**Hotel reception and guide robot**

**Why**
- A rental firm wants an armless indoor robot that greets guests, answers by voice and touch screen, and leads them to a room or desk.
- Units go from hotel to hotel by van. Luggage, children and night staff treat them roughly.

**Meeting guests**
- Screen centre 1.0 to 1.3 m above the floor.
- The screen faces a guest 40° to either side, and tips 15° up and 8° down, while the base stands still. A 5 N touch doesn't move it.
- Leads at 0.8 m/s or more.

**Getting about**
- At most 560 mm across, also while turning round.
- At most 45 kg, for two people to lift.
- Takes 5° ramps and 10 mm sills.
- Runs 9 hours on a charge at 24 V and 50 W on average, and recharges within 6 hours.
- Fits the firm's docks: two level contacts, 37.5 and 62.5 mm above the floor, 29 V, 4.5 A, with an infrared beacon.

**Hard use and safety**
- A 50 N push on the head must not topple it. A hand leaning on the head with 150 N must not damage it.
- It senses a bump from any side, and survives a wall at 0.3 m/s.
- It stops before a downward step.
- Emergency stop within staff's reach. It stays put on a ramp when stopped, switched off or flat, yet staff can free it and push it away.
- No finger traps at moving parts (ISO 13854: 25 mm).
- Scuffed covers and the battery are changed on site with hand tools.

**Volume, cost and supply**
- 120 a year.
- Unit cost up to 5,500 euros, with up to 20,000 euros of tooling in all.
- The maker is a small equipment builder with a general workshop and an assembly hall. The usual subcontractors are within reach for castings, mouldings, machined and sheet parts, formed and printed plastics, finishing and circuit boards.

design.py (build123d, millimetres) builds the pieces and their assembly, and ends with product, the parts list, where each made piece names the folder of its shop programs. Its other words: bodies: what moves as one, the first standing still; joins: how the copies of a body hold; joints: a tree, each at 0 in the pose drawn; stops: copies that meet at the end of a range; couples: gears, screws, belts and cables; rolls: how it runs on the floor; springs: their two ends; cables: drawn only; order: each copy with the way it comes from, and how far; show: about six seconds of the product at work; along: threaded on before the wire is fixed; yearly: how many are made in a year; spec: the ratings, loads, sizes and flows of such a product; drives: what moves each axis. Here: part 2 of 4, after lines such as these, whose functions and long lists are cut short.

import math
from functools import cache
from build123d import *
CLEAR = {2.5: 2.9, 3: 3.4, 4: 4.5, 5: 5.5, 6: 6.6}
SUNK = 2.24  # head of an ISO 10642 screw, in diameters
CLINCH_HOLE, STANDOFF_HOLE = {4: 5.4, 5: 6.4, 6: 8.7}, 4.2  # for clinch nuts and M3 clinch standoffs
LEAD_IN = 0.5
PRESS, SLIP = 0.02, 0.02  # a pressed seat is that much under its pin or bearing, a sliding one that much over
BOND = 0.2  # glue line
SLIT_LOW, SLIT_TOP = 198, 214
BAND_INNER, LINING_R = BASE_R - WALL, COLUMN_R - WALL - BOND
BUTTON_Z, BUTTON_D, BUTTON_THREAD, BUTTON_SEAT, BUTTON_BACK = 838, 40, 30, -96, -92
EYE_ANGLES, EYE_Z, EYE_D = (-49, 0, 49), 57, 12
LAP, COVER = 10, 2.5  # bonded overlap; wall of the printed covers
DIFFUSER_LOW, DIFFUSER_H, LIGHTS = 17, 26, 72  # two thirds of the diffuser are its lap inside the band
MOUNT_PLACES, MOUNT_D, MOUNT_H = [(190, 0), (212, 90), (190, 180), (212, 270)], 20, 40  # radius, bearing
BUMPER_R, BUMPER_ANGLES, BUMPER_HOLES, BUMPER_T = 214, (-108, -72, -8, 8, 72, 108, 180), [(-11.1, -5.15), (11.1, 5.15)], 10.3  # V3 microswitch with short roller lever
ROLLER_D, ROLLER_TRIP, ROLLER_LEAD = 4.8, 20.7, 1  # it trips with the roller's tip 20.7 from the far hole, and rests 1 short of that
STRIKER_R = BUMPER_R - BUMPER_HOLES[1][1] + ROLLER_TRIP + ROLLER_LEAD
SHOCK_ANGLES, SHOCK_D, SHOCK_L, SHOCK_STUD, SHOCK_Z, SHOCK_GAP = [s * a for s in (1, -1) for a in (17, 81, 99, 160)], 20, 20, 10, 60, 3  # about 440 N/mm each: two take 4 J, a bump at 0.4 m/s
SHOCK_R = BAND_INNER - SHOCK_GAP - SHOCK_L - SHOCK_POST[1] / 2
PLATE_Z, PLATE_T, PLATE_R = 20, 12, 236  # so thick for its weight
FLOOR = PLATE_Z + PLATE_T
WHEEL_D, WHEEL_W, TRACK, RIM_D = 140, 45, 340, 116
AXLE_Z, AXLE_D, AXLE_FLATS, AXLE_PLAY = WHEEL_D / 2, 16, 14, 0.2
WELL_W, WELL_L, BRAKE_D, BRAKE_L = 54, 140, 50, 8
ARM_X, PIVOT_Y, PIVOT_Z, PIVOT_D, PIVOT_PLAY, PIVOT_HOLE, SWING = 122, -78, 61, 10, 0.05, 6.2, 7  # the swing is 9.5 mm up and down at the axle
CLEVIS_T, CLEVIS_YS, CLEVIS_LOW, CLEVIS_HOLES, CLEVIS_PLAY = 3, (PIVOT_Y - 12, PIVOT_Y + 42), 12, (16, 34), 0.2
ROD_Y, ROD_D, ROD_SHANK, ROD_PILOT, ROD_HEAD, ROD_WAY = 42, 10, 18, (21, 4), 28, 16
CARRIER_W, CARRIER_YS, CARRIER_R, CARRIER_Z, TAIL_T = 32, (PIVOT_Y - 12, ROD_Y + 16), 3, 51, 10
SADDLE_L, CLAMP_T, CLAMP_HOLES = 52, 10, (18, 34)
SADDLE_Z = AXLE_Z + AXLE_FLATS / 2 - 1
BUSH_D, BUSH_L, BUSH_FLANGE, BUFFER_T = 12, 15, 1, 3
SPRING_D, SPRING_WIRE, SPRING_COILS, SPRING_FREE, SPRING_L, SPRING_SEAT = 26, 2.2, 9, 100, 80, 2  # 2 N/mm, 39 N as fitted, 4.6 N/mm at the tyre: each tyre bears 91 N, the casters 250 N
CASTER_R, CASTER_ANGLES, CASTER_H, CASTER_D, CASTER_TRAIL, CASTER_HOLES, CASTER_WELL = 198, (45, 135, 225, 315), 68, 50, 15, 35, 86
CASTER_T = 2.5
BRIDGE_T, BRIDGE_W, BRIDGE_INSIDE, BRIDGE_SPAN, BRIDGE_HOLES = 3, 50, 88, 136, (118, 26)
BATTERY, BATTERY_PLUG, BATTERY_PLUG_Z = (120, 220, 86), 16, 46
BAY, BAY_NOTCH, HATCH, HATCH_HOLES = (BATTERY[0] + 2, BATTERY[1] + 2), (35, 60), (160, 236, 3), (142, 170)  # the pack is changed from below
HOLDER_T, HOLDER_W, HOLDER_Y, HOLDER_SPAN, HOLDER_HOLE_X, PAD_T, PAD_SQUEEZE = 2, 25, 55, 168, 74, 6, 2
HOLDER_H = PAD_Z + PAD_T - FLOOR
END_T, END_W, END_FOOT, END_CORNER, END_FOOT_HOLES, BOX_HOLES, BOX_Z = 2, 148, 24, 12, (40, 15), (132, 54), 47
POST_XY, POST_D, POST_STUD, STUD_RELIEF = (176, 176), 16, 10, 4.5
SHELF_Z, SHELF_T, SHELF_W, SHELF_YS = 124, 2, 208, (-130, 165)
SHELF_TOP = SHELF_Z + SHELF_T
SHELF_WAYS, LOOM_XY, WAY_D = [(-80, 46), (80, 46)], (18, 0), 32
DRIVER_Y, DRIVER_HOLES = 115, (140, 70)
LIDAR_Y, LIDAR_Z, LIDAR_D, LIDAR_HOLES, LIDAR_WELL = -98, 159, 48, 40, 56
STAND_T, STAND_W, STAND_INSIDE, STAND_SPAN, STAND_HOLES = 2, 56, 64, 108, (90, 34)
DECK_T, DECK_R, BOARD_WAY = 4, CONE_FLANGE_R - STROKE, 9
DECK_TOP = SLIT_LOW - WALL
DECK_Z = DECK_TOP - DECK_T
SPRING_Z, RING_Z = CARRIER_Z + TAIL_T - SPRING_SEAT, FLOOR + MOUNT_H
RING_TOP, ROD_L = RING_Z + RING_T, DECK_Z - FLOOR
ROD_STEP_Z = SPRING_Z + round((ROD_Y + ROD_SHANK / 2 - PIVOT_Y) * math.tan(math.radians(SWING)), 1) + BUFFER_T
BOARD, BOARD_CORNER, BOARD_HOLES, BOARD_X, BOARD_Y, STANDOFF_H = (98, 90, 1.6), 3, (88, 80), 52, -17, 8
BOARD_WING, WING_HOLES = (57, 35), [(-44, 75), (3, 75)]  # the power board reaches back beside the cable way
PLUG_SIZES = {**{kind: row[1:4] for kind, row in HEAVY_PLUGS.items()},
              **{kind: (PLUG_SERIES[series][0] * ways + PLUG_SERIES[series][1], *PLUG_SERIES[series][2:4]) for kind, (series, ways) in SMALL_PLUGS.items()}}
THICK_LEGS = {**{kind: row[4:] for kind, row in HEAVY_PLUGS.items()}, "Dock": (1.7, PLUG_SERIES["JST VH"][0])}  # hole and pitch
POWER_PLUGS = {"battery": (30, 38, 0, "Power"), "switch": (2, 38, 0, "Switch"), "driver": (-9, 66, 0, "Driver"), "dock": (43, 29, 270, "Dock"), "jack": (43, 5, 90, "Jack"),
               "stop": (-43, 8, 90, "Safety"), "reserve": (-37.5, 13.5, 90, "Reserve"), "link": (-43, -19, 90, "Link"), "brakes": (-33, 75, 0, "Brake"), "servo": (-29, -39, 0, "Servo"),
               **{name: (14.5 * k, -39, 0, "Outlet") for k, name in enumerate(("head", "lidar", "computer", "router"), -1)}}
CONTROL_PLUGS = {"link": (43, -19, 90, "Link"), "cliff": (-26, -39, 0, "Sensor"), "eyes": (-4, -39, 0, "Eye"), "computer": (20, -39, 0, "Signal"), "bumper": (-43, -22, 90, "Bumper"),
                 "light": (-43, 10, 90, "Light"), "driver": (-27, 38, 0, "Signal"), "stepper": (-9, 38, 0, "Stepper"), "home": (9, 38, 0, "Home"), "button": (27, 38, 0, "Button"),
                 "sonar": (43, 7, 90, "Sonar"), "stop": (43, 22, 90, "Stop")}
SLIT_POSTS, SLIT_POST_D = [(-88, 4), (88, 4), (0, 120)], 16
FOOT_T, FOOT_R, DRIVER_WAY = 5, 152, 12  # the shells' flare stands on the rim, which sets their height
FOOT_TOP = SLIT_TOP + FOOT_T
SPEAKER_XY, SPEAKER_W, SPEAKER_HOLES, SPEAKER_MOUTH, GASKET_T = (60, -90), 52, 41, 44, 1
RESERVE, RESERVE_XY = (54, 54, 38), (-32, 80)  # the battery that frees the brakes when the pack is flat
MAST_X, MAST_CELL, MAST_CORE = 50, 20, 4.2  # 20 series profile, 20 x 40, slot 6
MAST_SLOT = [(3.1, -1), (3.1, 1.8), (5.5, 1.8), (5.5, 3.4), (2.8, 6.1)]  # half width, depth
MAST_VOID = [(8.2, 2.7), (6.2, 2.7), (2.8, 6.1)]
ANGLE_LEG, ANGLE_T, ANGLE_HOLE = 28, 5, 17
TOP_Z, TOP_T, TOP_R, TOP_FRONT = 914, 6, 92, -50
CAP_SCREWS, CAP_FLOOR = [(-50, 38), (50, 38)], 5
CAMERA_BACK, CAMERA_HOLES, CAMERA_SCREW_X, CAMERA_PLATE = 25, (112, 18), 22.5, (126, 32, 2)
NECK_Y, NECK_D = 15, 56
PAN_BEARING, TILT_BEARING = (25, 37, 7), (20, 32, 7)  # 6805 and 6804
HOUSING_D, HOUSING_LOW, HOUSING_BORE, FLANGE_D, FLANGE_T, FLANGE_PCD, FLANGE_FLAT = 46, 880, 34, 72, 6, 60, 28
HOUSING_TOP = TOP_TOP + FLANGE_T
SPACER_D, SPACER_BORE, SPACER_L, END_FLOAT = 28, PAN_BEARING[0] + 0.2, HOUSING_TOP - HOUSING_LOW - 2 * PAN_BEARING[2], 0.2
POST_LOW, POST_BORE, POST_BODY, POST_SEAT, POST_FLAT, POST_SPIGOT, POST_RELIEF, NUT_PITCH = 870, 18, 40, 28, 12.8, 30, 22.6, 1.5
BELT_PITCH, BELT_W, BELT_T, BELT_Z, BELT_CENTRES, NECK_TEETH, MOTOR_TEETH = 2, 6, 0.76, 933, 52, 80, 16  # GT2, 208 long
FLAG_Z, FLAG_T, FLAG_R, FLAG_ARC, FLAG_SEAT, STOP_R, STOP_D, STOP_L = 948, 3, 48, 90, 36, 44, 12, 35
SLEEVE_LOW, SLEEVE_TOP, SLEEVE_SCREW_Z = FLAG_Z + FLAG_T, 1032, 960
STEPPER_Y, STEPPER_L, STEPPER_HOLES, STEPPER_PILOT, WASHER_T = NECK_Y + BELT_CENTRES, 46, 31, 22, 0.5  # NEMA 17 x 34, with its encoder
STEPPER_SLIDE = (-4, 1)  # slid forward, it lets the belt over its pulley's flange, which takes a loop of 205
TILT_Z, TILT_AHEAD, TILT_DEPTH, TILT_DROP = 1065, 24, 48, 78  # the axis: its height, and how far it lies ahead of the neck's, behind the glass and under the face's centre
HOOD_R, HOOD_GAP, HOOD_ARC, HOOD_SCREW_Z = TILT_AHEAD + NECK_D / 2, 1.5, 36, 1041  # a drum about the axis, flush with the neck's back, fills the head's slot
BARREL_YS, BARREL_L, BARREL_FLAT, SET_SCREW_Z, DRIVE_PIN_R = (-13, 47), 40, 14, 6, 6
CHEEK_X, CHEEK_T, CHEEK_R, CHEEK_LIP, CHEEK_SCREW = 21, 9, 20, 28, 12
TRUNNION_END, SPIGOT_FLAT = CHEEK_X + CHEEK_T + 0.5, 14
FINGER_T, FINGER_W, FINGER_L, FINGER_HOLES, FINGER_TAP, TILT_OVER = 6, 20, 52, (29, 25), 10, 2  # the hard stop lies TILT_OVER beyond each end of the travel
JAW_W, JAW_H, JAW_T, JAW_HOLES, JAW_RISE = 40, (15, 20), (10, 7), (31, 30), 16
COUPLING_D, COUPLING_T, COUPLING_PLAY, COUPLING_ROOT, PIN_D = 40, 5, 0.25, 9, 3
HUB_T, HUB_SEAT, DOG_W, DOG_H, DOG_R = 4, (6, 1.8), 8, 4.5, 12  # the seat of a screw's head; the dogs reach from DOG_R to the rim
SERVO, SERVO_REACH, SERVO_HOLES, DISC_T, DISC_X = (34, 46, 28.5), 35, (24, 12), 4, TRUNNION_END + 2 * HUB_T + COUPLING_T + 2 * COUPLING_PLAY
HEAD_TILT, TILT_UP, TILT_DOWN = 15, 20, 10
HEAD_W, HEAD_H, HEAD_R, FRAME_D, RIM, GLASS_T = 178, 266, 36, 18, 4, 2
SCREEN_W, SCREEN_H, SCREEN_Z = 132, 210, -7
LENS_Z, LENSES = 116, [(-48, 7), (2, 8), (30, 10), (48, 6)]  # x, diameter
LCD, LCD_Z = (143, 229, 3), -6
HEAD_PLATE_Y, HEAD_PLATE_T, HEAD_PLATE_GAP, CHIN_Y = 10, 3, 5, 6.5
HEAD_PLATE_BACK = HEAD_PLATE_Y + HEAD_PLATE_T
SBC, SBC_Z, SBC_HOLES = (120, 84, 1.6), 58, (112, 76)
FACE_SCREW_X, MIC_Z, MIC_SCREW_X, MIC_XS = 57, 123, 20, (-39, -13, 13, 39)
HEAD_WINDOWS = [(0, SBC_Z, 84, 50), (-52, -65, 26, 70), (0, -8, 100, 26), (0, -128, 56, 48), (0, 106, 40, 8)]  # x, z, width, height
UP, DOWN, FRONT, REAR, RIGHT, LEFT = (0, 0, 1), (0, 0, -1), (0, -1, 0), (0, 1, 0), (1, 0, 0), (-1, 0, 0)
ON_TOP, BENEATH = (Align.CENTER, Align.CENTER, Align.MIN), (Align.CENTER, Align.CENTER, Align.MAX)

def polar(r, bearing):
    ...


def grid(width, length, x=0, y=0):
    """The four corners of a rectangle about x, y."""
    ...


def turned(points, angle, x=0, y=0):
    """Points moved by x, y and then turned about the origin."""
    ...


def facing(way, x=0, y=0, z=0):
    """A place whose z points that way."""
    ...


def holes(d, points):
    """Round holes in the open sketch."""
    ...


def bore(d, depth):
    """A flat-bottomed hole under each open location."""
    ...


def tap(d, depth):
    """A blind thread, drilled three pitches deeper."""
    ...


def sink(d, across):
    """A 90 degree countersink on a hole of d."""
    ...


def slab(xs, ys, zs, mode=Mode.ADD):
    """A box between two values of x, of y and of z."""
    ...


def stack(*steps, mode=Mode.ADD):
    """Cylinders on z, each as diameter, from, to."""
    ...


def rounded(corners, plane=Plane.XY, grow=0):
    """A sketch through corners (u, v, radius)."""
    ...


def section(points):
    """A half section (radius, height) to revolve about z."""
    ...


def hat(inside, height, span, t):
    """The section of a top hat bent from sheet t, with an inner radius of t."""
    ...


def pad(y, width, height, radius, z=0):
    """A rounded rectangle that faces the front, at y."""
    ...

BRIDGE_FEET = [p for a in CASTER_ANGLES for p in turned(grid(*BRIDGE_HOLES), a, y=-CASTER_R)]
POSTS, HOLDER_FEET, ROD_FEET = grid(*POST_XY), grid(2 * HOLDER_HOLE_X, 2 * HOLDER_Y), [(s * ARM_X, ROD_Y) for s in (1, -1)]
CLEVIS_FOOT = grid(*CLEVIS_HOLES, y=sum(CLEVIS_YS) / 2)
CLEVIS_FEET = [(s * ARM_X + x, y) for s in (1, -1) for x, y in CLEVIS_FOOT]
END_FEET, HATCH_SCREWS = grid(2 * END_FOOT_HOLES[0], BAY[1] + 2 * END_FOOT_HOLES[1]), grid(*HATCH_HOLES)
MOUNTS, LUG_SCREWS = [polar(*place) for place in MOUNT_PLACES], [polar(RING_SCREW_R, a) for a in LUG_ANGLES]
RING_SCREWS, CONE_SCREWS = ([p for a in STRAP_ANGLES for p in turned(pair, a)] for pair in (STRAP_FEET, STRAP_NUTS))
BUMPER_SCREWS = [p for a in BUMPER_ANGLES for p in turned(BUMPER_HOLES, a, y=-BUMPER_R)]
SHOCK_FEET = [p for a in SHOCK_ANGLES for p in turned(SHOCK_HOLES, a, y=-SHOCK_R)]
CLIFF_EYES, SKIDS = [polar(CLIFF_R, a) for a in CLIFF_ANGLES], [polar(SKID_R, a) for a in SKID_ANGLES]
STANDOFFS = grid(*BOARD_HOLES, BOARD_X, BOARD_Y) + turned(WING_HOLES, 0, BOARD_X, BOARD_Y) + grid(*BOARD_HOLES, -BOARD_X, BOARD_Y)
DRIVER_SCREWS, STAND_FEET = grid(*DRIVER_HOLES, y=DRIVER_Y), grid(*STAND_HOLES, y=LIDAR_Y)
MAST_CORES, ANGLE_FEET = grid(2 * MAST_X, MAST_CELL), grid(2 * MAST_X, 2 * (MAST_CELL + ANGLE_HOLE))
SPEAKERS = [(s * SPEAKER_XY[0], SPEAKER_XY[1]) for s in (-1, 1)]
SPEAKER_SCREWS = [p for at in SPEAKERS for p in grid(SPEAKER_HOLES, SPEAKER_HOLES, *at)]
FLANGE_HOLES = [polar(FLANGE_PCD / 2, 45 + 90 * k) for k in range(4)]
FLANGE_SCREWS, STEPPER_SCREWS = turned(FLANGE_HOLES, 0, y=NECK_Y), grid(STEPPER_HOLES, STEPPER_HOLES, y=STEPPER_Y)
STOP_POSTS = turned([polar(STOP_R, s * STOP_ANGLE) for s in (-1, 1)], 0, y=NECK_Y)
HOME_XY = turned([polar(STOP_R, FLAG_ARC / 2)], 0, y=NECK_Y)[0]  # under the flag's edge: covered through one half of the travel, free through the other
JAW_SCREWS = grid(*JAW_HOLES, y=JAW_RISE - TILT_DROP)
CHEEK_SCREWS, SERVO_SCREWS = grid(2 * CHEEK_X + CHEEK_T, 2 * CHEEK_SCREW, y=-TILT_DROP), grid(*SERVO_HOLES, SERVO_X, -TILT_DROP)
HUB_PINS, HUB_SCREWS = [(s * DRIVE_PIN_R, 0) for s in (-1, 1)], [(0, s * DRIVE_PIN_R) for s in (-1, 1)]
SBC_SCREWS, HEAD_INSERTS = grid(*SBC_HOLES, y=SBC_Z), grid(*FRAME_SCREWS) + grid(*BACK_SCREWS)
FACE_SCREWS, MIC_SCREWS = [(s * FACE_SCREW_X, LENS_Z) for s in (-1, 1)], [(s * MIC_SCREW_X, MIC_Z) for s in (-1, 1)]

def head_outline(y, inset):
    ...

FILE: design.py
# ---------------------------------------------------------------- chassis
def make_bottom_plate():
    with BuildPart() as part:
        with BuildSketch():
            Circle(PLATE_R)
            with Locations((-TRACK / 2, 0), (TRACK / 2, 0)):
                RectangleRounded(WELL_W, WELL_L, 8, mode=Mode.SUBTRACT)
            with Locations(*[Rot(Z=a - 90) * Pos(CASTER_R + CASTER_WELL / 2) for a in CASTER_ANGLES]):
                SlotOverall(2 * CASTER_WELL, CASTER_WELL, mode=Mode.SUBTRACT)
            RectangleRounded(*BAY, 2, mode=Mode.SUBTRACT)
            with Locations((BAY[0] / 2, 0)):  # for the pack's plug, and the fingers that pull it
                RectangleRounded(2 * BAY_NOTCH[0], BAY_NOTCH[1], 8, mode=Mode.SUBTRACT)
            holes(CLEAR[6], POSTS + SHOCK_FEET)
            holes(CLEAR[5], CLEVIS_FEET + ROD_FEET)
            holes(5, BRIDGE_FEET + HOLDER_FEET + END_FEET + HATCH_SCREWS)
            holes(6, MOUNTS + SKIDS)
            holes(3, BUMPER_SCREWS)
            holes(12, CLIFF_EYES)  # M12 x 1
        extrude(amount=PLATE_T)
        with Locations(*[facing(DOWN, x, y) for x, y in BUMPER_SCREWS]):  # leaves 8 mm of M3 thread
            bore(CLEAR[3], PLATE_T - 8)
    return part.part


def make_battery_hatch():
    """Carries the pack, and presses it up against the straps' pads."""
    with BuildPart() as part:
        with BuildSketch():
            RectangleRounded(*HATCH[:2], 10)
            with Locations((BAY[0] / 2, 0)):
                RectangleRounded(2 * BAY_NOTCH[0] + 14, BAY_NOTCH[1] + 14, 10)
            holes(CLEAR[5], HATCH_SCREWS)
        extrude(amount=HATCH[2])
    return part.part


def top_hat(inside, height, span, t, width, top_holes, foot_holes):
    """A bent bridge; the holes are (diameter, points)."""
    with BuildPart() as part:
        extrude(hat(inside, height, span, t), width / 2, both=True)
        for (d, points), z in ((top_holes, height + t), (foot_holes, t)):
            if points:
                with Locations(*[(x, y, z) for x, y in points]):
                    bore(d, t)
    return part.part


CASTER_BRIDGE = (BRIDGE_INSIDE, CASTER_H - FLOOR, BRIDGE_SPAN, BRIDGE_T, BRIDGE_W, (CLEAR[5], grid(CASTER_HOLES, CASTER_HOLES)), (CLEAR[5], grid(*BRIDGE_HOLES)))
BATTERY_STRAP = (BAY[0], HOLDER_H, HOLDER_SPAN, HOLDER_T, HOLDER_W, (0, []), (CLEAR[5], [(-HOLDER_HOLE_X, 0), (HOLDER_HOLE_X, 0)]))
LIDAR_BRACKET = (STAND_INSIDE, LIDAR_Z - STAND_T - SHELF_TOP, STAND_SPAN, STAND_T, STAND_W, (CLEAR[3], grid(LIDAR_HOLES, LIDAR_HOLES)), (CLEAR[4], grid(*STAND_HOLES)))


@cache
def make_caster_bridge():
    return top_hat(*CASTER_BRIDGE)


@cache
def make_battery_strap():
    return top_hat(*BATTERY_STRAP)


def make_lidar_bracket():
    return top_hat(*LIDAR_BRACKET)


@cache
def make_battery_pad():
    with BuildPart() as part:
        Box(BATTERY[0] - 10, HOLDER_W, PAD_T, align=ON_TOP)
    return part.part


@cache
def make_end_bracket():
    """Stops the battery's end, and carries the computer or the router."""
    t, height = END_T, BATTERY[2]
    with BuildPart() as part:
        extrude(rounded([(0, 0, 2 * t), (0, height, 0), (-t, height, 0), (-t, t, t), (-END_FOOT, t, 0), (-END_FOOT, 0, 0)], Plane.YZ), END_W / 2, both=True)
        chamfer(part.edges().filter_by(Axis.Z).group_by(Axis.Y)[0], END_CORNER)  # clear of the casters as they swivel
        with Locations(*[(s * END_FOOT_HOLES[0], -END_FOOT_HOLES[1], t) for s in (-1, 1)]):
            bore(CLEAR[5], t)
        with Locations(*[facing(REAR, x, 0, z) for x, z in grid(*BOX_HOLES, y=BOX_Z)]):
            bore(CLINCH_HOLE[4], t)
    return part.part


@cache
def make_wheel_carrier():
    """The trailing arm, about the axle: two bushes at its nose, a slot for the axle's lower flat, and the spring's seat on its tail."""
    saddle, seat = SADDLE_Z - CARRIER_Z, AXLE_Z - AXLE_FLATS / 2 - CARRIER_Z
    with BuildPart() as part:
        with BuildSketch():
            with Locations((0, sum(CARRIER_YS) / 2)):
                RectangleRounded(CARRIER_W, CARRIER_YS[1] - CARRIER_YS[0], CARRIER_R)
            holes(ROD_WAY, [(0, ROD_Y)])
            holes(6, grid(*CLAMP_HOLES))
        extrude(amount=saddle)
        slab((-CARRIER_W, CARRIER_W), (SADDLE_L / 2, CARRIER_YS[1]), (TAIL_T, saddle), Mode.SUBTRACT)
        slab((-CARRIER_W, CARRIER_W), (-(AXLE_D + AXLE_PLAY) / 2, (AXLE_D + AXLE_PLAY) / 2), (seat, saddle), Mode.SUBTRACT)
        with Locations((0, ROD_Y, TAIL_T)):
            bore(SPRING_D + 1, SPRING_SEAT)
        with Locations(*[facing(way, way[0] * CARRIER_W / 2, PIVOT_Y, PIVOT_Z - CARRIER_Z) for way in (LEFT, RIGHT)]):
            bore(BUSH_D, CARRIER_W)
            sink(BUSH_D, BUSH_D + 2 * LEAD_IN)
    return part.part


@cache
def make_axle_clamp():
    with BuildPart() as part:
        with BuildSketch():
            RectangleRounded(CARRIER_W, SADDLE_L - 2, 4)
            holes(CLEAR[6], grid(*CLAMP_HOLES))
        extrude(amount=CLAMP_T)
    return part.part


CLEVIS_INSIDE, CLEVIS_H = CARRIER_W + 2 * BUSH_FLANGE + CLEVIS_PLAY, PIVOT_Z - FLOOR + 12
CLEVIS_SIDE = [(CLEVIS_YS[0], 0, 0), (CLEVIS_YS[1], 0, 0), (CLEVIS_YS[1], CLEVIS_LOW, 5), (PIVOT_Y + 12, CLEVIS_H, 5), (CLEVIS_YS[0], CLEVIS_H, 5)]


@cache
def make_pivot_bracket():
    """A bent clevis; the pivot pin is clamped between its cheeks."""
    t, inner = CLEVIS_T, CLEVIS_INSIDE / 2
    half = [(inner, t, t), (inner, CLEVIS_H, 0), (inner + t, CLEVIS_H, 0), (inner + t, 0, 2 * t)]
    with BuildPart() as part:
        extrude(rounded(half + [(-u, v, r) for u, v, r in reversed(half)], Plane.XZ), -CLEVIS_YS[0], dir=FRONT)
        extrude(rounded(CLEVIS_SIDE, Plane.YZ), CLEVIS_INSIDE, both=True, mode=Mode.INTERSECT)
        with Locations(facing(RIGHT, inner + t, PIVOT_Y, PIVOT_Z - FLOOR)):
            bore(PIVOT_HOLE, CLEVIS_INSIDE + 2 * t)
        with Locations(*[(x, y, t) for x, y in CLEVIS_FOOT]):
            bore(CLINCH_HOLE[5], t)
    return part.part


def turned_profile(*steps):
    """The outline (radius, height) of a shaft from its steps (diameter, from, to), with a lead-in at both ends."""
    points = [(d / 2, z) for d, low, top in steps for z in (low, top)]
    (r0, z0), (r1, z1) = points[0], points[-1]
    return [(r0 - LEAD_IN, z0), (r0, z0 + LEAD_IN), *points[1:-1], (r1, z1 - LEAD_IN), (r1 - LEAD_IN, z1)]


def shaft(profile, hollow=0):
    """The half section inside a turned outline."""
    return section([(hollow / 2, profile[0][1]), *profile, (hollow / 2, profile[-1][1])])


ROD_SEAT = SPRING_Z + SPRING_L - FLOOR
ROD_PROFILE = turned_profile((ROD_D, 0, ROD_STEP_Z - FLOOR), (ROD_SHANK, ROD_STEP_Z - FLOOR, ROD_SEAT - ROD_PILOT[1]), (ROD_PILOT[0], ROD_SEAT - ROD_PILOT[1], ROD_SEAT), (ROD_HEAD, ROD_SEAT, ROD_L))
PIVOT_PROFILE = turned_profile((PIVOT_D - PIVOT_PLAY, 0, CLEVIS_INSIDE))
LOWER_POST_L, UPPER_POST_L, SLIT_POST_L, POST_TAP, ROD_TAP, PIVOT_TAP = SHELF_Z - FLOOR, DECK_Z - SHELF_TOP, SLIT_TOP - DECK_TOP, 14, 18, 11
LOWER_POST_PROFILE = turned_profile((POST_D, 0, LOWER_POST_L))
UPPER_POST_PROFILE = turned_profile((6, -POST_STUD - SHELF_T, -SHELF_T), (STUD_RELIEF, -SHELF_T, 0), (POST_D, 0, UPPER_POST_L))
SLIT_POST, STOP_POST = (SLIT_POST_D, SLIT_POST_L, CLEAR[6]), (STOP_D, STOP_L, CLEAR[5])


@cache
def make_guide_rod():
    """Stands between bottom plate and deck. The thin part passes the arm's tail; the step is its upper stop, and the head seats and centres the spring and keeps it captive."""
    with BuildPart() as part:
        revolve(shaft(ROD_PROFILE), Axis.Z)
        with Locations(facing(DOWN), facing(UP, z=ROD_L)):
            tap(5, ROD_TAP)
    return part.part


@cache
def make_pivot_pin():
    with BuildPart() as part:
        revolve(shaft(PIVOT_PROFILE), Axis.Z)
        with Locations(facing(DOWN), facing(UP, z=CLEVIS_INSIDE)):
            tap(6, PIVOT_TAP)
    return part.part


@cache
def make_wheel_spring():
    with BuildPart() as part:
        with BuildSketch():
            Circle(SPRING_D / 2)
            Circle(SPRING_D / 2 - SPRING_WIRE, mode=Mode.SUBTRACT)
        extrude(amount=SPRING_L)
    return part.part


@cache
def make_lower_post():
    with BuildPart() as part:
        revolve(shaft(LOWER_POST_PROFILE), Axis.Z)
        with Locations(facing(DOWN), facing(UP, z=LOWER_POST_L)):
            tap(6, POST_TAP)
    return part.part


@cache
def make_upper_post():
    with BuildPart() as part:
        revolve(shaft(UPPER_POST_PROFILE), Axis.Z)
        with Locations((0, 0, UPPER_POST_L)):
            tap(6, POST_TAP)
    return part.part


def spacer(d, length, hollow):
    with BuildPart() as part:
        revolve(shaft(turned_profile((d, 0, length)), hollow), Axis.Z)
    return part.part


@cache
def make_slit_post():
    return spacer(*SLIT_POST)


@cache
def make_stop_post():
    return spacer(*STOP_POST)


def make_shelf():
    with BuildPart() as part:
        with BuildSketch():
            with Locations((0, sum(SHELF_YS) / 2)):
                RectangleRounded(SHELF_W, SHELF_YS[1] - SHELF_YS[0], 20)
            holes(CLEAR[6], POSTS)
            holes(STANDOFF_HOLE, STANDOFFS)
            holes(CLINCH_HOLE[4], DRIVER_SCREWS + STAND_FEET)
            holes(WAY_D, SHELF_WAYS)
            with Locations((0, LIDAR_Y - LIDAR_WELL / 2)):  # the lidar drops into this, and comes out under the deck
                RectangleRounded(LIDAR_WELL, 2 * LIDAR_WELL, 4, mode=Mode.SUBTRACT)
        extrude(amount=SHELF_T)
    return part.part


def board_plan(wing):
    """A board's outline, with or without the wing."""
    x, y = BOARD[0] / 2, BOARD[1] / 2
    back = [(BOARD_WING[0] - x, y), (BOARD_WING[0] - x, y + BOARD_WING[1]), (-x, y + BOARD_WING[1])] if wing else [(-x, y)]
    return rounded([(u, v, BOARD_CORNER) for u, v in [(-x, -y), (x, -y), (x, y), *back]])


def bare_board(plugs, wing=False):
    with BuildPart() as part:
        with BuildSketch():
            add(board_plan(wing))
            holes(3.2, grid(*BOARD_HOLES) + WING_HOLES * wing)
            for x, y, turn, kind in plugs.values():
                if kind in THICK_LEGS:
                    leg, pitch = THICK_LEGS[kind]
                    holes(leg, [(x + u, y + v) for u, v in turned([(-pitch / 2, 0), (pitch / 2, 0)], turn)])
        extrude(amount=BOARD[2])
    return part.part


def make_power_board():
    return bare_board(POWER_PLUGS, wing=True)


def make_control_board():
    return bare_board(CONTROL_PLUGS)


def make_deck():
    with BuildPart() as part:
        with BuildSketch():
            Circle(DECK_R)
            holes(LIDAR_D + 4, [(0, LIDAR_Y)])
            holes(WAY_D, [LOOM_XY])
            holes(CLEAR[6], POSTS)
            holes(CLEAR[5], ROD_FEET)
            holes(CLINCH_HOLE[6], SLIT_POSTS)
            holes(BOARD_WAY, STANDOFFS)  # for the driver, over the boards' screws
        extrude(amount=DECK_T)
    return part.part


# ---------------------------------------------------------------- column frame
def make_foot_plate():
    with BuildPart() as part:
        with BuildSketch():
            Circle(FOOT_R)
            holes(LIDAR_D + 4, [(0, LIDAR_Y)])
            holes(WAY_D, [LOOM_XY])
            holes(SPEAKER_MOUTH, SPEAKERS)
            holes(DRIVER_WAY, CONE_SCREWS)
            holes(BOARD_WAY, STANDOFFS)
            holes(CLEAR[6], SLIT_POSTS)
            holes(CLEAR[5], MAST_CORES)
            holes(5, ANGLE_FEET)
            holes(3, SPEAKER_SCREWS)
        extrude(amount=FOOT_T)
        with Locations(*[facing(DOWN, x, y) for x, y in MAST_CORES]):
            sink(CLEAR[5], SUNK * 5)
    return part.part


def speaker_plan():
    with BuildSketch() as sketch:
        RectangleRounded(SPEAKER_W, SPEAKER_W, 5)
        holes(SPEAKER_MOUTH, [(0, 0)])
        holes(CLEAR[3], grid(SPEAKER_HOLES, SPEAKER_HOLES))
    return sketch.sketch


@cache
def make_speaker_gasket():
    with BuildPart() as part:
        extrude(speaker_plan(), GASKET_T)
    return part.part


def mast_section():
    slot = [(w, -depth) for w, depth in MAST_SLOT]
    void = MAST_VOID + [(-x, y) for x, y in reversed(MAST_VOID)]
    faces = [Pos(0, s * MAST_CELL) * Rot(Z=90 - 90 * s) for s in (-1, 1)] + [Pos(x, y) * Rot(Z=-math.copysign(90, x)) for x, y in grid(MAST_CELL, MAST_CELL)]
    with BuildSketch() as sketch:
        RectangleRounded(MAST_CELL, 2 * MAST_CELL, 1.5)
        with Locations(*faces):
            Polygon(*[(-w, v) for w, v in slot], *reversed(slot), align=None, mode=Mode.SUBTRACT)
        Polygon(*void, *[(-x, -y) for x, y in void], align=None, mode=Mode.SUBTRACT)
        holes(MAST_CORE, [(0, -MAST_CELL / 2), (0, MAST_CELL / 2)])
    return sketch.sketch


MAST_L, MAST_TAP = TOP_Z - FOOT_TOP, 18


@cache
def make_mast():
    with BuildPart() as part:
        extrude(mast_section(), MAST_L)
        with Locations(*[facing(way, 0, s * MAST_CELL / 2, z) for s in (-1, 1) for way, z in ((DOWN, 0), (UP, MAST_L))]):
            bore(5, MAST_TAP)
    return part.part


def make_top_plate():
    with BuildPart() as part:
        with BuildSketch():
            Circle(TOP_R)
            with Locations((0, TOP_FRONT)):  # clear of the depth camera
                Rectangle(2 * TOP_R, TOP_R, align=(Align.CENTER, Align.MAX), mode=Mode.SUBTRACT)
            holes(HOUSING_D + 0.5, [(0, NECK_Y)])
            for width, places in ((STEPPER_PILOT + 0.4, [(0, STEPPER_Y)]), (4.4, STEPPER_SCREWS)):  # slots, to lay the belt on and tension it
                with Locations(*turned(places, 0, y=sum(STEPPER_SLIDE) / 2)):
                    SlotCenterToCenter(STEPPER_SLIDE[1] - STEPPER_SLIDE[0], width, rotation=90, mode=Mode.SUBTRACT)
            holes(CLEAR[5], MAST_CORES)
            holes(5, FLANGE_SCREWS + STOP_POSTS)
            holes(4, CAP_SCREWS)
            holes(8, [HOME_XY])  # M8 x 1
        extrude(amount=TOP_T)
    return part.part


def make_camera_plate():
    with BuildPart() as part:
        with BuildSketch():
            RectangleRounded(*CAMERA_PLATE[:2], 5)
            holes(CLEAR[3], grid(*CAMERA_HOLES) + [(-CAMERA_SCREW_X, 0), (CAMERA_SCREW_X, 0)])
            holes(16, [(0, 0)])
        extrude(amount=CAMERA_PLATE[2])
    return part.part


# ---------------------------------------------------------------- neck and head frame
HOUSING_L, NECK_L = HOUSING_TOP - HOUSING_LOW, TILT_Z + BARREL_FLAT - 0.5 - POST_LOW
HOUSING_PROFILE = turned_profile((HOUSING_D, 0, HOUSING_L - FLANGE_T), (FLANGE_D, HOUSING_L - FLANGE_T, HOUSING_L))
NECK_THREAD, NECK_RELIEF, NECK_SEAT, NECK_FLAG, NECK_BODY, NECK_SPIGOT, NECK_SCREW = (z - POST_LOW for z in (HOUSING_LOW - 2, HOUSING_LOW + 1, HOUSING_TOP, FLAG_Z, SLEEVE_LOW, TILT_Z - BARREL_FLAT, SLEEVE_SCREW_Z))
NECK_PROFILE = turned_profile((PAN_BEARING[0] - SLIP / 2, 0, NECK_THREAD), (POST_RELIEF, NECK_THREAD, NECK_RELIEF), (PAN_BEARING[0] - SLIP / 2, NECK_RELIEF, NECK_SEAT),
                              (POST_SEAT - 0.04, NECK_SEAT, NECK_FLAG), (FLAG_SEAT - 0.3, NECK_FLAG, NECK_BODY), (POST_BODY, NECK_BODY, NECK_SPIGOT), (POST_SPIGOT - 0.04, NECK_SPIGOT, NECK_L))

TRUNNION_PROFILE = turned_profile((TILT_BEARING[0] + PRESS / 2, -TRUNNION_END, -CHEEK_X), (TILT_BEARING[0] + 3, -CHEEK_X, CHEEK_X), (TILT_BEARING[0] + PRESS / 2, CHEEK_X, TRUNNION_END))
CHEEK_L, CHEEK_TAP, DRIVE_PIN_DEPTH, HUB_TAP = TILT_DEPTH - HEAD_PLATE_BACK, 10, 6, 7


def bearing_seat(size, fit, deeper=0):
    """With a lead-in; the fit is -PRESS (N7) or SLIP (H7)."""
    _, outside, width = size
    bore(outside + fit, width + deeper)
    sink(outside + fit, outside + 2 * LEAD_IN)


def make_pan_housing():
    """The upper bearing is pressed in and carries the head; the lower one slides in and finds its own place."""
    with BuildPart() as part:
        revolve(shaft(HOUSING_PROFILE, HOUSING_BORE), Axis.Z)
        with Locations(facing(UP, z=HOUSING_L)):
            bearing_seat(PAN_BEARING, -PRESS)
        with Locations(facing(DOWN)):
            bearing_seat(PAN_BEARING, SLIP, END_FLOAT)
        with Locations(*[(x, y, HOUSING_L) for x, y in FLANGE_HOLES]):
            bore(CLEAR[5], FLANGE_T)
        slab((-FLANGE_D, FLANGE_D), (FLANGE_FLAT, FLANGE_D), (0, HOUSING_L), Mode.SUBTRACT)  # lets the stepper's washers slide forward
    return part.part


def make_pan_spacer():
    """Between the inner rings, so that the lock nut's force doesn't pass the balls."""
    with BuildPart() as part:
        stack((SPACER_D, 0, SPACER_L))
        stack((SPACER_BORE, 0, SPACER_L), mode=Mode.SUBTRACT)
    return part.part


def make_neck_post():
    """Hollow pan shaft: M25 x 1.5 for the lock nut, a sliding journal (h6) on which the inner rings are clamped, seats for pulley and flag with one flat, and the trunnion's spigot."""
    with BuildPart() as part:
        revolve(shaft(NECK_PROFILE, POST_BORE), Axis.Z)
        slab((-POST_BODY, POST_BODY), (POST_FLAT, POST_BODY), (NECK_SEAT, NECK_BODY), Mode.SUBTRACT)
        slab((-POST_BODY, POST_BODY), (SPIGOT_FLAT, POST_BODY), (NECK_SPIGOT, NECK_L), Mode.SUBTRACT)
        with Locations(facing(DOWN), facing(UP, z=NECK_L)):
            sink(POST_BORE, POST_BORE + 4 * LEAD_IN)
        with Locations(*[facing(REAR, y=POST_BODY / 2, z=z) for z in (NECK_SCREW, HOOD_SCREW_Z - POST_LOW)]):
            bore(3, POST_BODY / 2)
    return part.part


def make_stop_flag():
    """Driven by the neck post's flat; it passes the home sensor and meets the stop posts."""
    with BuildPart() as part:
        with BuildSketch():
            Polygon((0, 0), polar(2 * FLAG_R, -FLAG_ARC / 2), polar(2 * FLAG_R, FLAG_ARC / 2), align=None)
            Circle(FLAG_R, mode=Mode.INTERSECT)
            Circle(NECK_D / 2)
            with BuildSketch(mode=Mode.SUBTRACT):
                Circle(FLAG_SEAT / 2)
                with Locations((0, POST_FLAT + 0.2)):
                    Rectangle(POST_BODY, POST_BODY, align=(Align.CENTER, Align.MAX), mode=Mode.INTERSECT)
        extrude(amount=FLAG_T)
    return part.part


def make_tilt_trunnion():
    """Its own z is the tilt axis; the neck's spigot goes in along x, behind it."""
    with BuildPart() as part:
        revolve(shaft(TRUNNION_PROFILE), Axis.Z)
        slab((-BARREL_FLAT, BARREL_FLAT), BARREL_YS, (-BARREL_L / 2, BARREL_L / 2))
        with Locations(facing(RIGHT, BARREL_FLAT, TILT_AHEAD)):
            bore(POST_SPIGOT, 2 * BARREL_FLAT)
            sink(POST_SPIGOT, POST_SPIGOT + 2 * LEAD_IN)
        with Locations(*[facing(REAR, s * SET_SCREW_Z, BARREL_YS[1]) for s in (-1, 1)]):
            bore(6, BARREL_YS[1] - TILT_AHEAD)
        with Locations(*[(x, y, TRUNNION_END) for x, y in HUB_PINS]):
            bore(PIN_D - PRESS, DRIVE_PIN_DEPTH + 1)
        with Locations(*[(x, y, TRUNNION_END) for x, y in HUB_SCREWS]):
            tap(3, HUB_TAP)
        with Locations(*[facing(LEFT, -BARREL_FLAT, y, z) for z, y in grid(*FINGER_HOLES, y=TILT_AHEAD)]):
            tap(4, FINGER_TAP)
    return part.part


def make_stop_finger():
    """Screwed flat on top of the trunnion; its tongue meets the jaws, and the leads pass through its eye."""
    with BuildPart() as part:
        with BuildSketch():
            RectangleRounded(BARREL_L, BARREL_L - 2, 4)
            Rectangle(FINGER_W, FINGER_L, align=(Align.CENTER, Align.MAX))
            fillet([v for v in vertices() if abs(abs(v.X) - FINGER_W / 2) < 0.1], 3)
            holes(POST_BORE + 2, [(0, 0)])
            holes(CLEAR[4], grid(*FINGER_HOLES))
        extrude(amount=FINGER_T)
    return part.part


def make_tilt_coupling():
    """An Oldham disc: each hub's flat dogs slide in one pair of slots, so the servo may lie half a millimetre off the axis. At the servo's stall they press with 3.5 MPa."""
    with BuildPart() as part:
        with BuildSketch():
            Circle(COUPLING_D / 2)
            with PolarLocations(COUPLING_D / 2, 4):
                RectangleRounded(COUPLING_D - 2 * COUPLING_ROOT, DOG_W + SLIP, 1.5, mode=Mode.SUBTRACT)
        extrude(amount=COUPLING_T)
    return part.part


@cache
def make_coupling_hub():
    """Dowelled and screwed to the trunnion's end, or to the servo's disc."""
    with BuildPart() as part:
        stack((COUPLING_D, 0, HUB_T))
        with BuildSketch(Plane.XY.offset(HUB_T)):
            Circle(COUPLING_D / 2)
            Circle(DOG_R, mode=Mode.SUBTRACT)
            Rectangle(2 * COUPLING_D, DOG_W, mode=Mode.INTERSECT)
        extrude(amount=DOG_H)
        with Locations(*[(x, y, HUB_T) for x, y in HUB_PINS]):
            bore(PIN_D + SLIP, HUB_T)
        with Locations(*[(x, y, HUB_T) for x, y in HUB_SCREWS]):
            bore(CLEAR[3], HUB_T)
            bore(*HUB_SEAT)
    return part.part


@cache
def make_tilt_cheek():
    with BuildPart() as part:
        with BuildSketch():
            Circle(CHEEK_R)
            Rectangle(2 * CHEEK_R, CHEEK_L, align=(Align.CENTER, Align.MAX))
            holes(CHEEK_LIP, [(0, 0)])
        extrude(amount=CHEEK_T)
        with Locations(facing(DOWN)):
            bearing_seat(TILT_BEARING, SLIP)
        with Locations(*[facing(FRONT, s * CHEEK_SCREW, -CHEEK_L, CHEEK_T / 2) for s in (-1, 1)]):
            tap(4, CHEEK_TAP)
    return part.part


def make_tilt_stop():
    """Two jaws on the head plate, which the stop finger meets flat on; the origin is on the tilt axis."""
    def jaws(foot, tip, heights):
        """The outline of both jaws' faces, thickened by that much at the plate and at their tips."""
        low, high = ([(-u, face / math.cos(a) + s * (u * math.tan(a) + more), 0) for u, more in ((CHEEK_L, foot), (CHEEK_L - height, tip))]
                     for s, a, face, height in ((-1, math.radians(TILT_UP + TILT_OVER), BARREL_FLAT, heights[0]), (1, math.radians(TILT_DOWN + TILT_OVER), BARREL_FLAT + FINGER_T, heights[1])))
        return rounded(low + high[::-1], Plane.YZ)
    with BuildPart() as part:
        extrude(jaws(*JAW_T, JAW_H), JAW_W / 2, both=True)
        extrude(jaws(0, 0, (CHEEK_L, CHEEK_L)), FINGER_W / 2 + 1, both=True, mode=Mode.SUBTRACT)
        with Locations(*[facing(FRONT, x, -CHEEK_L, z + TILT_DROP) for x, z in JAW_SCREWS]):
            bore(2.3, 9)
    return part.part


def make_head_plate():
    with BuildPart() as part:
        with BuildSketch():
            RectangleRounded(HEAD_W - 2 * HEAD_PLATE_GAP, HEAD_H - 2 * HEAD_PLATE_GAP, HEAD_R - HEAD_PLATE_GAP)
            for x, z, width, height in HEAD_WINDOWS:
                with Locations((x, z)):
                    RectangleRounded(width, height, 3, mode=Mode.SUBTRACT)
            holes(CLEAR[4], CHEEK_SCREWS)
            holes(CLEAR[3], HEAD_INSERTS + JAW_SCREWS)
            holes(CLEAR[2.5], SERVO_SCREWS + FACE_SCREWS)
            holes(STANDOFF_HOLE, SBC_SCREWS)
            holes(2.5, MIC_SCREWS)
        extrude(amount=HEAD_PLATE_T)
    return part.part


# ---------------------------------------------------------------- standard parts
HEADS = {"cap": {2.5: (4.5, 2.5, 2), 3: (5.5, 3, 2.5), 4: (7, 4, 3), 5: (8.5, 5, 4), 6: (10, 6, 5)},
         "button": {2.5: (4.7, 1.4, 1.5), 3: (5.7, 1.65, 2), 4: (7.6, 2.2, 2.5), 5: (9.5, 2.75, 3), 6: (10.5, 3.3, 4)},
         "sunk": {3: (6.7, 1.85, 2), 5: (11.2, 3.1, 3)}, "set": {3: (3, 3, 1.5), 4: (4, 4, 2), 6: (6, 5, 3)}, "tapping": {2.9: (5.5, 2.4, 2)}}  # across, high, key


@cache
def screw(kind, d, length):
    across, high, key = HEADS[kind][d]
    r, head, tip = d / 2, across / 2, 0.1 * d
    top = 0 if kind in ("sunk", "set") else high
    crown = {"cap": [(r, 0), (head, 0), (head, 0.9 * high), (0.9 * head, high)], "sunk": [(r, -high), (head, 0)], "set": [(r, 0)]}
    dome = [(r, 0), (head, 0), (head, 0.15 * high), (0.9 * head, 0.4 * high), (0.45 * head, high)]
    with BuildPart() as part:
        revolve(section([(0, -length), (r - tip, -length), (r, tip - length), *crown.get(kind, dome), (0, top)]), Axis.Z)
        with BuildSketch(Plane.XY.offset(top)):
            RegularPolygon(key / 2, 6, major_radius=False)
        extrude(amount=-0.55 * high, mode=Mode.SUBTRACT)
    return part.part


@cache
def nut(d, flats, high):
    with BuildPart() as part:
        with BuildSketch():
            RegularPolygon(flats / 2, 6, major_radius=False)
            holes(d, [(0, 0)])
        extrude(amount=high)
    return part.part


@cache
def locking_nut(d):
    """ISO 10511, with its nylon collar."""
    flats, high, whole = {3: (5.5, 2.4, 4), 5: (8, 4.7, 6.2)}[d]
    with BuildPart() as part:
        add(nut(d, flats, high))
        stack((flats - 0.5, high, whole))
        stack((d, 0, whole), mode=Mode.SUBTRACT)
    return part.part


def clinch_nut(d):
    across, high = {4: (7.9, 2), 5: (8.7, 2), 6: (11, 4)}[d]
    return round_part(d, (CLINCH_HOLE[d], -0.9, 0), (across, 0, high))


@cache
def round_part(hollow, *steps):
    """A stack of cylinders (diameter, from, to) with a bore."""
    with BuildPart() as part:
        stack(*steps)
        if hollow:
            stack((hollow, min(s[1] for s in steps), max(s[2] for s in steps)), mode=Mode.SUBTRACT)
    return part.part


@cache
def dowel(d, length):
    with BuildPart() as part:
        Cylinder(d / 2, length, align=ON_TOP)
        chamfer(part.edges().filter_by(GeomType.CIRCLE), 0.1 * d)
    return part.part


def inner_ring(size):
    return round_part(size[0], (size[0] + 3.8, 0, size[2]))


def outer_ring(size):
    return round_part(size[0] + 4.2, (size[1], 0, size[2]))


@cache
def slot_nut():
    """For slot 6; z = 0 is the profile's face, and y runs along the slot. Its sprung ball bears on the slot's floor and keeps it where it is set."""
    half = [(2.9, -0.5), (2.9, -1.8), (5, -1.8), (5, -3.4), (3.8, -4.6)]
    with BuildPart() as part:
        extrude(section(half + [(-w, z) for w, z in reversed(half)]).moved(Pos(Y=-5)), 16, dir=REAR)
        with Locations((0, 7.5, 2 - MAST_SLOT[-1][1])):
            Sphere(2)
        bore(5, 5)
    return part.part


@cache
def corner_bracket():
    with BuildPart() as part:
        extrude(rounded([(0, 0, 0), (0, ANGLE_LEG, 0), (-ANGLE_T, ANGLE_LEG, 0), (-ANGLE_LEG, ANGLE_T, 0), (-ANGLE_LEG, 0, 0)], Plane.YZ), MAST_CELL / 2, both=True)
        slab((-8, 8), (-ANGLE_T, -ANGLE_LEG), (ANGLE_T, ANGLE_LEG), Mode.SUBTRACT)
        with Locations(facing(UP, y=-ANGLE_HOLE, z=ANGLE_T), facing(FRONT, y=-ANGLE_T, z=ANGLE_HOLE)):
            bore(CLEAR[5], ANGLE_T)
    return part.part


@cache
def wire_saddle():
    with BuildPart() as part:
        with BuildSketch():
            with Locations((-18, 0)):
                RectangleRounded(36, 32, 3)
                RectangleRounded(33, 29, 2, mode=Mode.SUBTRACT)
        extrude(amount=6, both=True)
    return part.part


# ---------------------------------------------------------------- bought units
AXLE_END = ARM_X - CARRIER_W / 2 - 2 - TRACK / 2


@cache
def hub_stator():
    """Axle, brake cover and wound stator; z = 0 is the wheel's middle, +z outward."""
    shoulder = ARM_X + CARRIER_W / 2 - TRACK / 2
    with BuildPart() as part:
        stack((AXLE_D, AXLE_END, shoulder))
        slab((-AXLE_D, AXLE_D), (-AXLE_FLATS / 2, AXLE_FLATS / 2), (AXLE_END, shoulder), Mode.INTERSECT)
        stack((22, shoulder, 0), (BRAKE_D, shoulder + 1, shoulder + 1 + BRAKE_L), (98, -12, 12), (15, 0, 19))
        stack((9, AXLE_END, AXLE_END + 2), mode=Mode.SUBTRACT)
    return part.part


@cache
def hub_rotor():
    half = WHEEL_W / 2
    with BuildPart() as part:
        revolve(section([(11.05, -half), (RIM_D / 2, -half), (RIM_D / 2, half - 2), (40, half - 2), (34, half), (0, half), (0, 19.1), (7.55, 19.1), (7.55, 12.1),
                         (20, 12.1), (20, 16), (49.5, 16), (49.5, -16), (20, -16), (20, -12.1), (11.05, -12.1)]), Axis.Z)
        with Locations((0, 0, half - 2)):
            with PolarLocations(52, 6):
                Cylinder(3, 1.5, align=ON_TOP)
    return part.part


@cache
def hub_tyre():
    half = WHEEL_W / 2
    with BuildPart() as part:
        revolve(section([(RIM_D / 2, -half), (WHEEL_D / 2, -half, 8), (WHEEL_D / 2, half, 8), (RIM_D / 2, half)]), Axis.Z)
    return part.part


@cache
def caster_plate():
    """z = 0 is its mounting face."""
    with BuildPart() as part:
        with BuildSketch():
            RectangleRounded(CASTER_HOLES + 12, CASTER_HOLES + 12, 5)
            holes(CLEAR[5], grid(CASTER_HOLES, CASTER_HOLES))
        extrude(amount=-CASTER_T)
        stack((32, -8, -CASTER_T), (8, -13, -8), (14, -15, -12.6))
    return part.part


@cache
def caster_fork():
    axle = CASTER_D / 2 - CASTER_H
    with BuildPart() as part:
        stack((38, -12.5, -8.05))
        extrude(rounded([(-12, -11, 0), (CASTER_TRAIL - 4, axle - 7, 5), (CASTER_TRAIL + 9, axle - 7, 5), (13, -11, 0)], Plane.YZ), 13.5, both=True)
        slab((-10.3, 10.3), (-40, 40), (-CASTER_H, -12.5), Mode.SUBTRACT)
        bore(8.1, 13)
        with Locations(facing(RIGHT, y=CASTER_TRAIL, z=axle)):
            stack((6, -14, 14), (9, 13.5, 16), (9, -16, -13.5))
    return part.part


@cache
def caster_wheel():
    with BuildPart() as part:
        revolve(section([(3.05, -10), (CASTER_D / 2, -10, 4), (CASTER_D / 2, 10, 4), (3.05, 10)]), Axis.Z)
    return part.part


def battery():
    with BuildPart() as part:
        Box(*BATTERY, align=ON_TOP)
        fillet(part.edges().filter_by(Axis.Y), 4)
        with Locations((BATTERY[0] / 2, 0, BATTERY_PLUG_Z - PLATE_Z)):  # its XT30 socket, with the plug in it
            Box(BATTERY_PLUG, 10.2, 5.2, align=(Align.MIN, Align.CENTER, Align.CENTER))
    return part.part


def reserve_battery():
    with BuildPart() as part:
        Box(*RESERVE, align=ON_TOP)
        fillet(part.edges().filter_by(Axis.Z), 4)
    return part.part


def wall_box(depth, fins):
    """A finned case with two ears, on the wall y = 0."""
    with BuildPart() as part:
        slab((-56, 56), (0, -depth), (-39, 39))
        slab((-END_W / 2 + 1, END_W / 2 - 1), (0, -2), (-35, 35))
        for k in range(fins):
            slab((8 * k - 4 * fins + 2, 8 * k - 4 * fins + 6), (5 - depth, -depth), (-39, 39), Mode.SUBTRACT)
        with Locations(*[facing(REAR, x, 0, z) for x, z in grid(*BOX_HOLES)]):
            bore(CLEAR[4], 2)
    return part.part


def wheel_driver():
    with BuildPart() as part:
        with BuildSketch():
            Rectangle(150, 97)
            holes(CLEAR[4], grid(*DRIVER_HOLES))
        extrude(amount=3)
        slab((-63, 63), (-38, 48.5), (3, 31))
        slab((-58, 58), (-48.5, -38), (3, 20))  # row of plugs
        for k in range(-6, 7):
            slab((9 * k - 2, 9 * k + 2), (-25, 40), (28, 31), Mode.SUBTRACT)
    return part.part


def lidar():
    with BuildPart() as part:
        with BuildSketch():
            RectangleRounded(50, 50, 5)
        extrude(amount=29)
        stack((LIDAR_D, 29, 70))
        chamfer(part.edges().group_by(Axis.Z)[-1], 3)
        with Locations(*[facing(DOWN, x, y) for x, y in grid(LIDAR_HOLES, LIDAR_HOLES)]):
            bore(3, 6)
    return part.part


@cache
def plug(kind):
    """A keyed socket with its plug in it."""
    length, width, height = PLUG_SIZES[kind]
    with BuildPart() as part:
        Box(length, width, 7, align=ON_TOP)
        Box(length - 1.2, width - 1.2, height, align=ON_TOP)
        chamfer(part.edges().filter_by(Axis.Z).group_by(Axis.X)[-1], 0.5)
    return part.part


@cache
def rubber_mount():
    with BuildPart() as part:
        stack((MOUNT_D, 0, MOUNT_H), (6, -PLATE_T, 0))
        with Locations((0, 0, MOUNT_H)):
            bore(6, 8)
    return part.part


@cache
def bumper_switch():
    """Its roller rests on the striker."""
    roller = BUMPER_R - STRIKER_R + ROLLER_D / 2
    with BuildPart() as part:
        with BuildSketch():
            RectangleRounded(28, 16, 2)
            holes(3.1, BUMPER_HOLES)
        extrude(amount=BUMPER_T)
        extrude(rounded([(-9, -7, 0), (-9, -10, 0), (0, roller + 1.5, 0), (0, roller + 2.1, 0), (-8.4, -9.5, 0), (-8.4, -7, 0)], Plane.XY.offset(3)), 4.3, dir=UP)
        with Locations((0, roller)):
            stack((ROLLER_D, 3, 7.3))
    return part.part


def light_strip():
    """Side-view LEDs that shine down into the diffuser's edge."""
    low, outer, gap = DIFFUSER_LOW + DIFFUSER_H + BOND, BAND_INNER - BOND, 24
    with BuildPart() as part:
        revolve(section([(outer - 1, low), (outer, low), (outer, low + 5), (outer - 1, low + 5)]).rotate(Axis.Z, 90 + gap / 2), Axis.Z, 360 - gap)
        with Locations((0, 0, low)):
            with PolarLocations(outer - 1.7, LIGHTS, 90 + gap / 2 + 2, 360 - gap - 4, endpoint=True):
                Box(2, 4, 2, align=ON_TOP)
    return part.part


def main_switch():
    with BuildPart() as part:
        Box(29.6, 21.6, 24, align=BENEATH)
        Box(33, 25, 2, align=ON_TOP)
        for s in (-1, 1):  # spring wings that catch behind the wall
            extrude(section([(s * 14.7, -14), (s * 15.5, -COVER - 1), (s * 15.5, -COVER - 0.05), (s * 14.7, -COVER - 0.05)]), 4, both=True)
        extrude(section([(-12, 2), (12, 2), (12, 7), (0, 4), (-12, 3)]), 9, both=True)
    return part.part


def charging_socket():
    with BuildPart() as part:
        stack((6.5, -13, -8), (8, -8, 0), (10, 0, 2))
        stack((5.7, -9, 2), mode=Mode.SUBTRACT)
        stack((2, -9, 1))
    return part.part


@cache
def speaker():
    with BuildPart() as part:
        extrude(speaker_plan(), 2.5)
        revolve(section([(SPEAKER_MOUTH / 2, 1), (SPEAKER_MOUTH / 2 + 1, 2.5), (16, 13), (18, 13), (18, 26), (0, 26), (0, 8), (8, 10)]), Axis.Z)
    return part.part


def stop_button():
    with BuildPart() as part:
        revolve(section([(0, -40), (10, -40), (10, -16), (11, -16), (11, 0), (15, 0), (15, 6), (10, 6), (10, 13), (20, 13), (20, 24, 6), (0, 26)]), Axis.Z)
    return part.part


def chest_button():
    r = BUTTON_D / 2
    with BuildPart() as part:
        revolve(section([(0, -30), (BUTTON_THREAD / 2, -30), (BUTTON_THREAD / 2, 0), (r, 0), (r, 2), (r - 1.5, 3.5), (r - 5, 3.5), (r - 5, 2), (r - 6, 2), (r - 6, 3.5), (0, 3.5)]), Axis.Z)
    return part.part


def depth_camera():
    """z = 0 is its back."""
    with BuildPart() as part:
        with BuildSketch():
            SlotOverall(90, 25)
        extrude(amount=25)
        with Locations(*[(x, 0, 25) for x in (-32, -17, 4, 33)]):
            bore(9, 1)
        with Locations(*[facing(DOWN, s * CAMERA_SCREW_X) for s in (-1, 1)]):
            bore(3, 5)
    return part.part


def stepper_case():
    with BuildPart() as part:
        Box(42.3, 42.3, STEPPER_L, align=BENEATH)
        chamfer(part.edges().filter_by(Axis.Z), 4)
        stack((STEPPER_PILOT, 0, 2))
        stack((5.1, -30, 2), (22.4, -24.1, -7.9), mode=Mode.SUBTRACT)
        with Locations(*grid(STEPPER_HOLES, STEPPER_HOLES)):
            bore(3, 4.5)
    return part.part


def stepper_rotor():
    with BuildPart() as part:
        stack((5, -29.5, 24), (22, -24, -8))
        slab((-3, 3), (2, 3), (6, 24), Mode.SUBTRACT)
    return part.part


def tip_r(teeth):
    return teeth * BELT_PITCH / math.pi / 2 - 0.254


def pulley(teeth, hollow, hub, hub_z, set_screw):
    """GT2; z = 0 is the belt's lower edge. The hub is (diameter, from, to)."""
    r = tip_r(teeth)
    with BuildPart() as part:
        with BuildSketch(Plane.XY.offset(-0.5)):
            Circle(r)
            with PolarLocations(r - 0.2, teeth):
                Circle(0.55, mode=Mode.SUBTRACT)
        extrude(amount=BELT_W + 1)
        stack((2 * r + 4, -1.5, -0.5), (2 * r + 4, BELT_W + 0.5, BELT_W + 1.5), hub)
        stack((hollow, -20, 20), mode=Mode.SUBTRACT)
        with Locations(facing(REAR, y=hub[0] / 2, z=hub_z)):
            bore(set_screw, hub[0] / 2)
    return part.part


def pan_belt():
    big, small = tip_r(NECK_TEETH), tip_r(MOTOR_TEETH)
    lean = math.degrees(math.asin((big - small) / BELT_CENTRES))
    with BuildPart() as part:
        with BuildSketch():
            for more, mode in ((BELT_T, Mode.ADD), (0, Mode.SUBTRACT)):
                (x0, y0), (x1, y1) = polar(big + more, 90 + lean), polar(small + more, 90 + lean)
                with BuildLine():
                    ThreePointArc((-x0, y0), (0, -big - more), (x0, y0))
                    Line((x0, y0), (x1, BELT_CENTRES + y1))
                    ThreePointArc((x1, BELT_CENTRES + y1), (0, BELT_CENTRES + small + more), (-x1, BELT_CENTRES + y1))
                    Line((-x1, BELT_CENTRES + y1), (-x0, y0))
                make_face(mode=mode)
        extrude(amount=BELT_W, dir=UP)
    return part.part


def lock_nut():
    """KM5; its nose bears on the inner ring only."""
    with BuildPart() as part:
        stack((38, -7, -1), (28.5, -1, 0))
        bore(PAN_BEARING[0], 7)
        with PolarLocations(19, 4):
            Box(4, 5, 20, mode=Mode.SUBTRACT)
    return part.part


def servo_case():
    """x is its output axis; it stands on y = -SERVO_REACH."""
    with BuildPart() as part:
        slab((-SERVO[0] / 2, SERVO[0] / 2), (-SERVO_REACH, SERVO[1] - SERVO_REACH), (-SERVO[2] / 2, SERVO[2] / 2))
        chamfer(part.edges().filter_by(Axis.X), 2)
        with Locations(facing(LEFT, -SERVO[0] / 2)):
            bore(8.1, 8.1)
        with Locations(*[facing(FRONT, x, -SERVO_REACH, z) for x, z in grid(*SERVO_HOLES)]):
            bore(2.5, 4)
    return part.part


def servo_disc():
    with BuildPart() as part:
        stack((20, 0, DISC_T), (8, DISC_T, 12.5))
        with Locations(*[(x, y, DISC_T) for y, x in HUB_PINS]):
            bore(PIN_D + SLIP, DISC_T)
        with Locations(*[(x, y, DISC_T) for y, x in HUB_SCREWS]):
            bore(3, DISC_T)
    return part.part


def cover_glass():
    with BuildPart() as part:
        extrude(head_outline(0, RIM), -GLASS_T)
        extrude(pad(0, SCREEN_W + 2, SCREEN_H + 2, 2, SCREEN_Z), -GLASS_T, mode=Mode.SUBTRACT)
        for x, d in LENSES:
            with Locations(facing(FRONT, x, 0, LENS_Z)):
                bore(d, GLASS_T)
    return part.part


def display():
    with BuildPart() as part:
        extrude(pad(0.2, SCREEN_W, SCREEN_H, 1, SCREEN_Z), -GLASS_T)
        extrude(pad(GLASS_T, LCD[0], LCD[1], 1, LCD_Z), -LCD[2])
    return part.part


def face_camera():
    """z = 0 is its back."""
    with BuildPart() as part:
        Box(2 * FACE_SCREW_X + 8, 10, 5, align=ON_TOP)
        for x, d in LENSES:
            with Locations((x, 0)):
                stack((d - 0.6, 5, HEAD_PLATE_Y - 0.5))
        with Locations(*[facing(DOWN, s * FACE_SCREW_X) for s in (-1, 1)]):
            bore(2.5, 4.8)
    return part.part


def microphones():
    with BuildPart() as part:
        with BuildSketch():
            Rectangle(90, 10)
            holes(CLEAR[2.5], [(-MIC_SCREW_X, 0), (MIC_SCREW_X, 0)])
        extrude(amount=3)
    return part.part


def head_computer():
    with BuildPart() as part:
        with BuildSketch():
            RectangleRounded(*SBC[:2], 3)
            holes(3.2, grid(*SBC_HOLES))
        extrude(amount=SBC[2])
        slab((-22, 22), (-20, 20), (SBC[2], 4))
        for k in range(-3, 4):
            slab((7 * k - 1, 7 * k + 1), (-20, 20), (4, 12))
        slab((-30, 46), (SBC[1] / 2 - 14, SBC[1] / 2), (SBC[2], 13))  # sockets for supply, Ethernet, speakers and servo
        slab((-40, 40), (-SBC[1] / 2, 6 - SBC[1] / 2), (SBC[2], 7))  # sockets for camera and microphones
    return part.part


@cache
def infrared_eye(wall):
    """Looks along z through a wall of that thickness, with its collar behind."""
    return round_part(0, (EYE_D - BOND, -12, -0.3), (EYE_D + 4, -5, -wall - 0.15))


@cache
def antenna():
    with BuildPart() as part:
        Box(9, 45, 1, align=ON_TOP)
    return part.part


# ---------------------------------------------------------------- places
def at(points, z, way=UP, frame=Location()):
    return [frame * facing(way, x, y, z) for x, y in points]


def upright(points, y, way, frame=Location()):
    """Places on an upright face, from points (x, z)."""
    return [frame * facing(way, x, y, z) for x, z in points]


def on(frames, *places):
    return [frame * place for frame in frames for place in places]


HALVES = [Location(), Rot(Z=180)]  # the robot's left (+x) and right, or its front and rear
MODULES = [Pos(X=s * ARM_X) for s in (1, -1)]
RODS, PIVOTS = on(MODULES, Pos(Y=ROD_Y)), on(MODULES, Pos(0, PIVOT_Y, PIVOT_Z))
WHEELS = on(HALVES, facing(RIGHT, TRACK / 2, 0, AXLE_Z))
BRIDGES = [Rot(Z=a) * Pos(0, -CASTER_R, FLOOR) for a in CASTER_ANGLES]
SHOCKS = [Rot(Z=a) * Pos(0, -SHOCK_R, FLOOR) for a in SHOCK_ANGLES]
SWIVELS = [(*polar(CASTER_R, a), CASTER_H) for a in CASTER_ANGLES]
ENDS = on(HALVES, Pos(0, -BAY[1] / 2, FLOOR))
BOXES = on(ENDS, Pos(0, -END_T, BOX_Z))
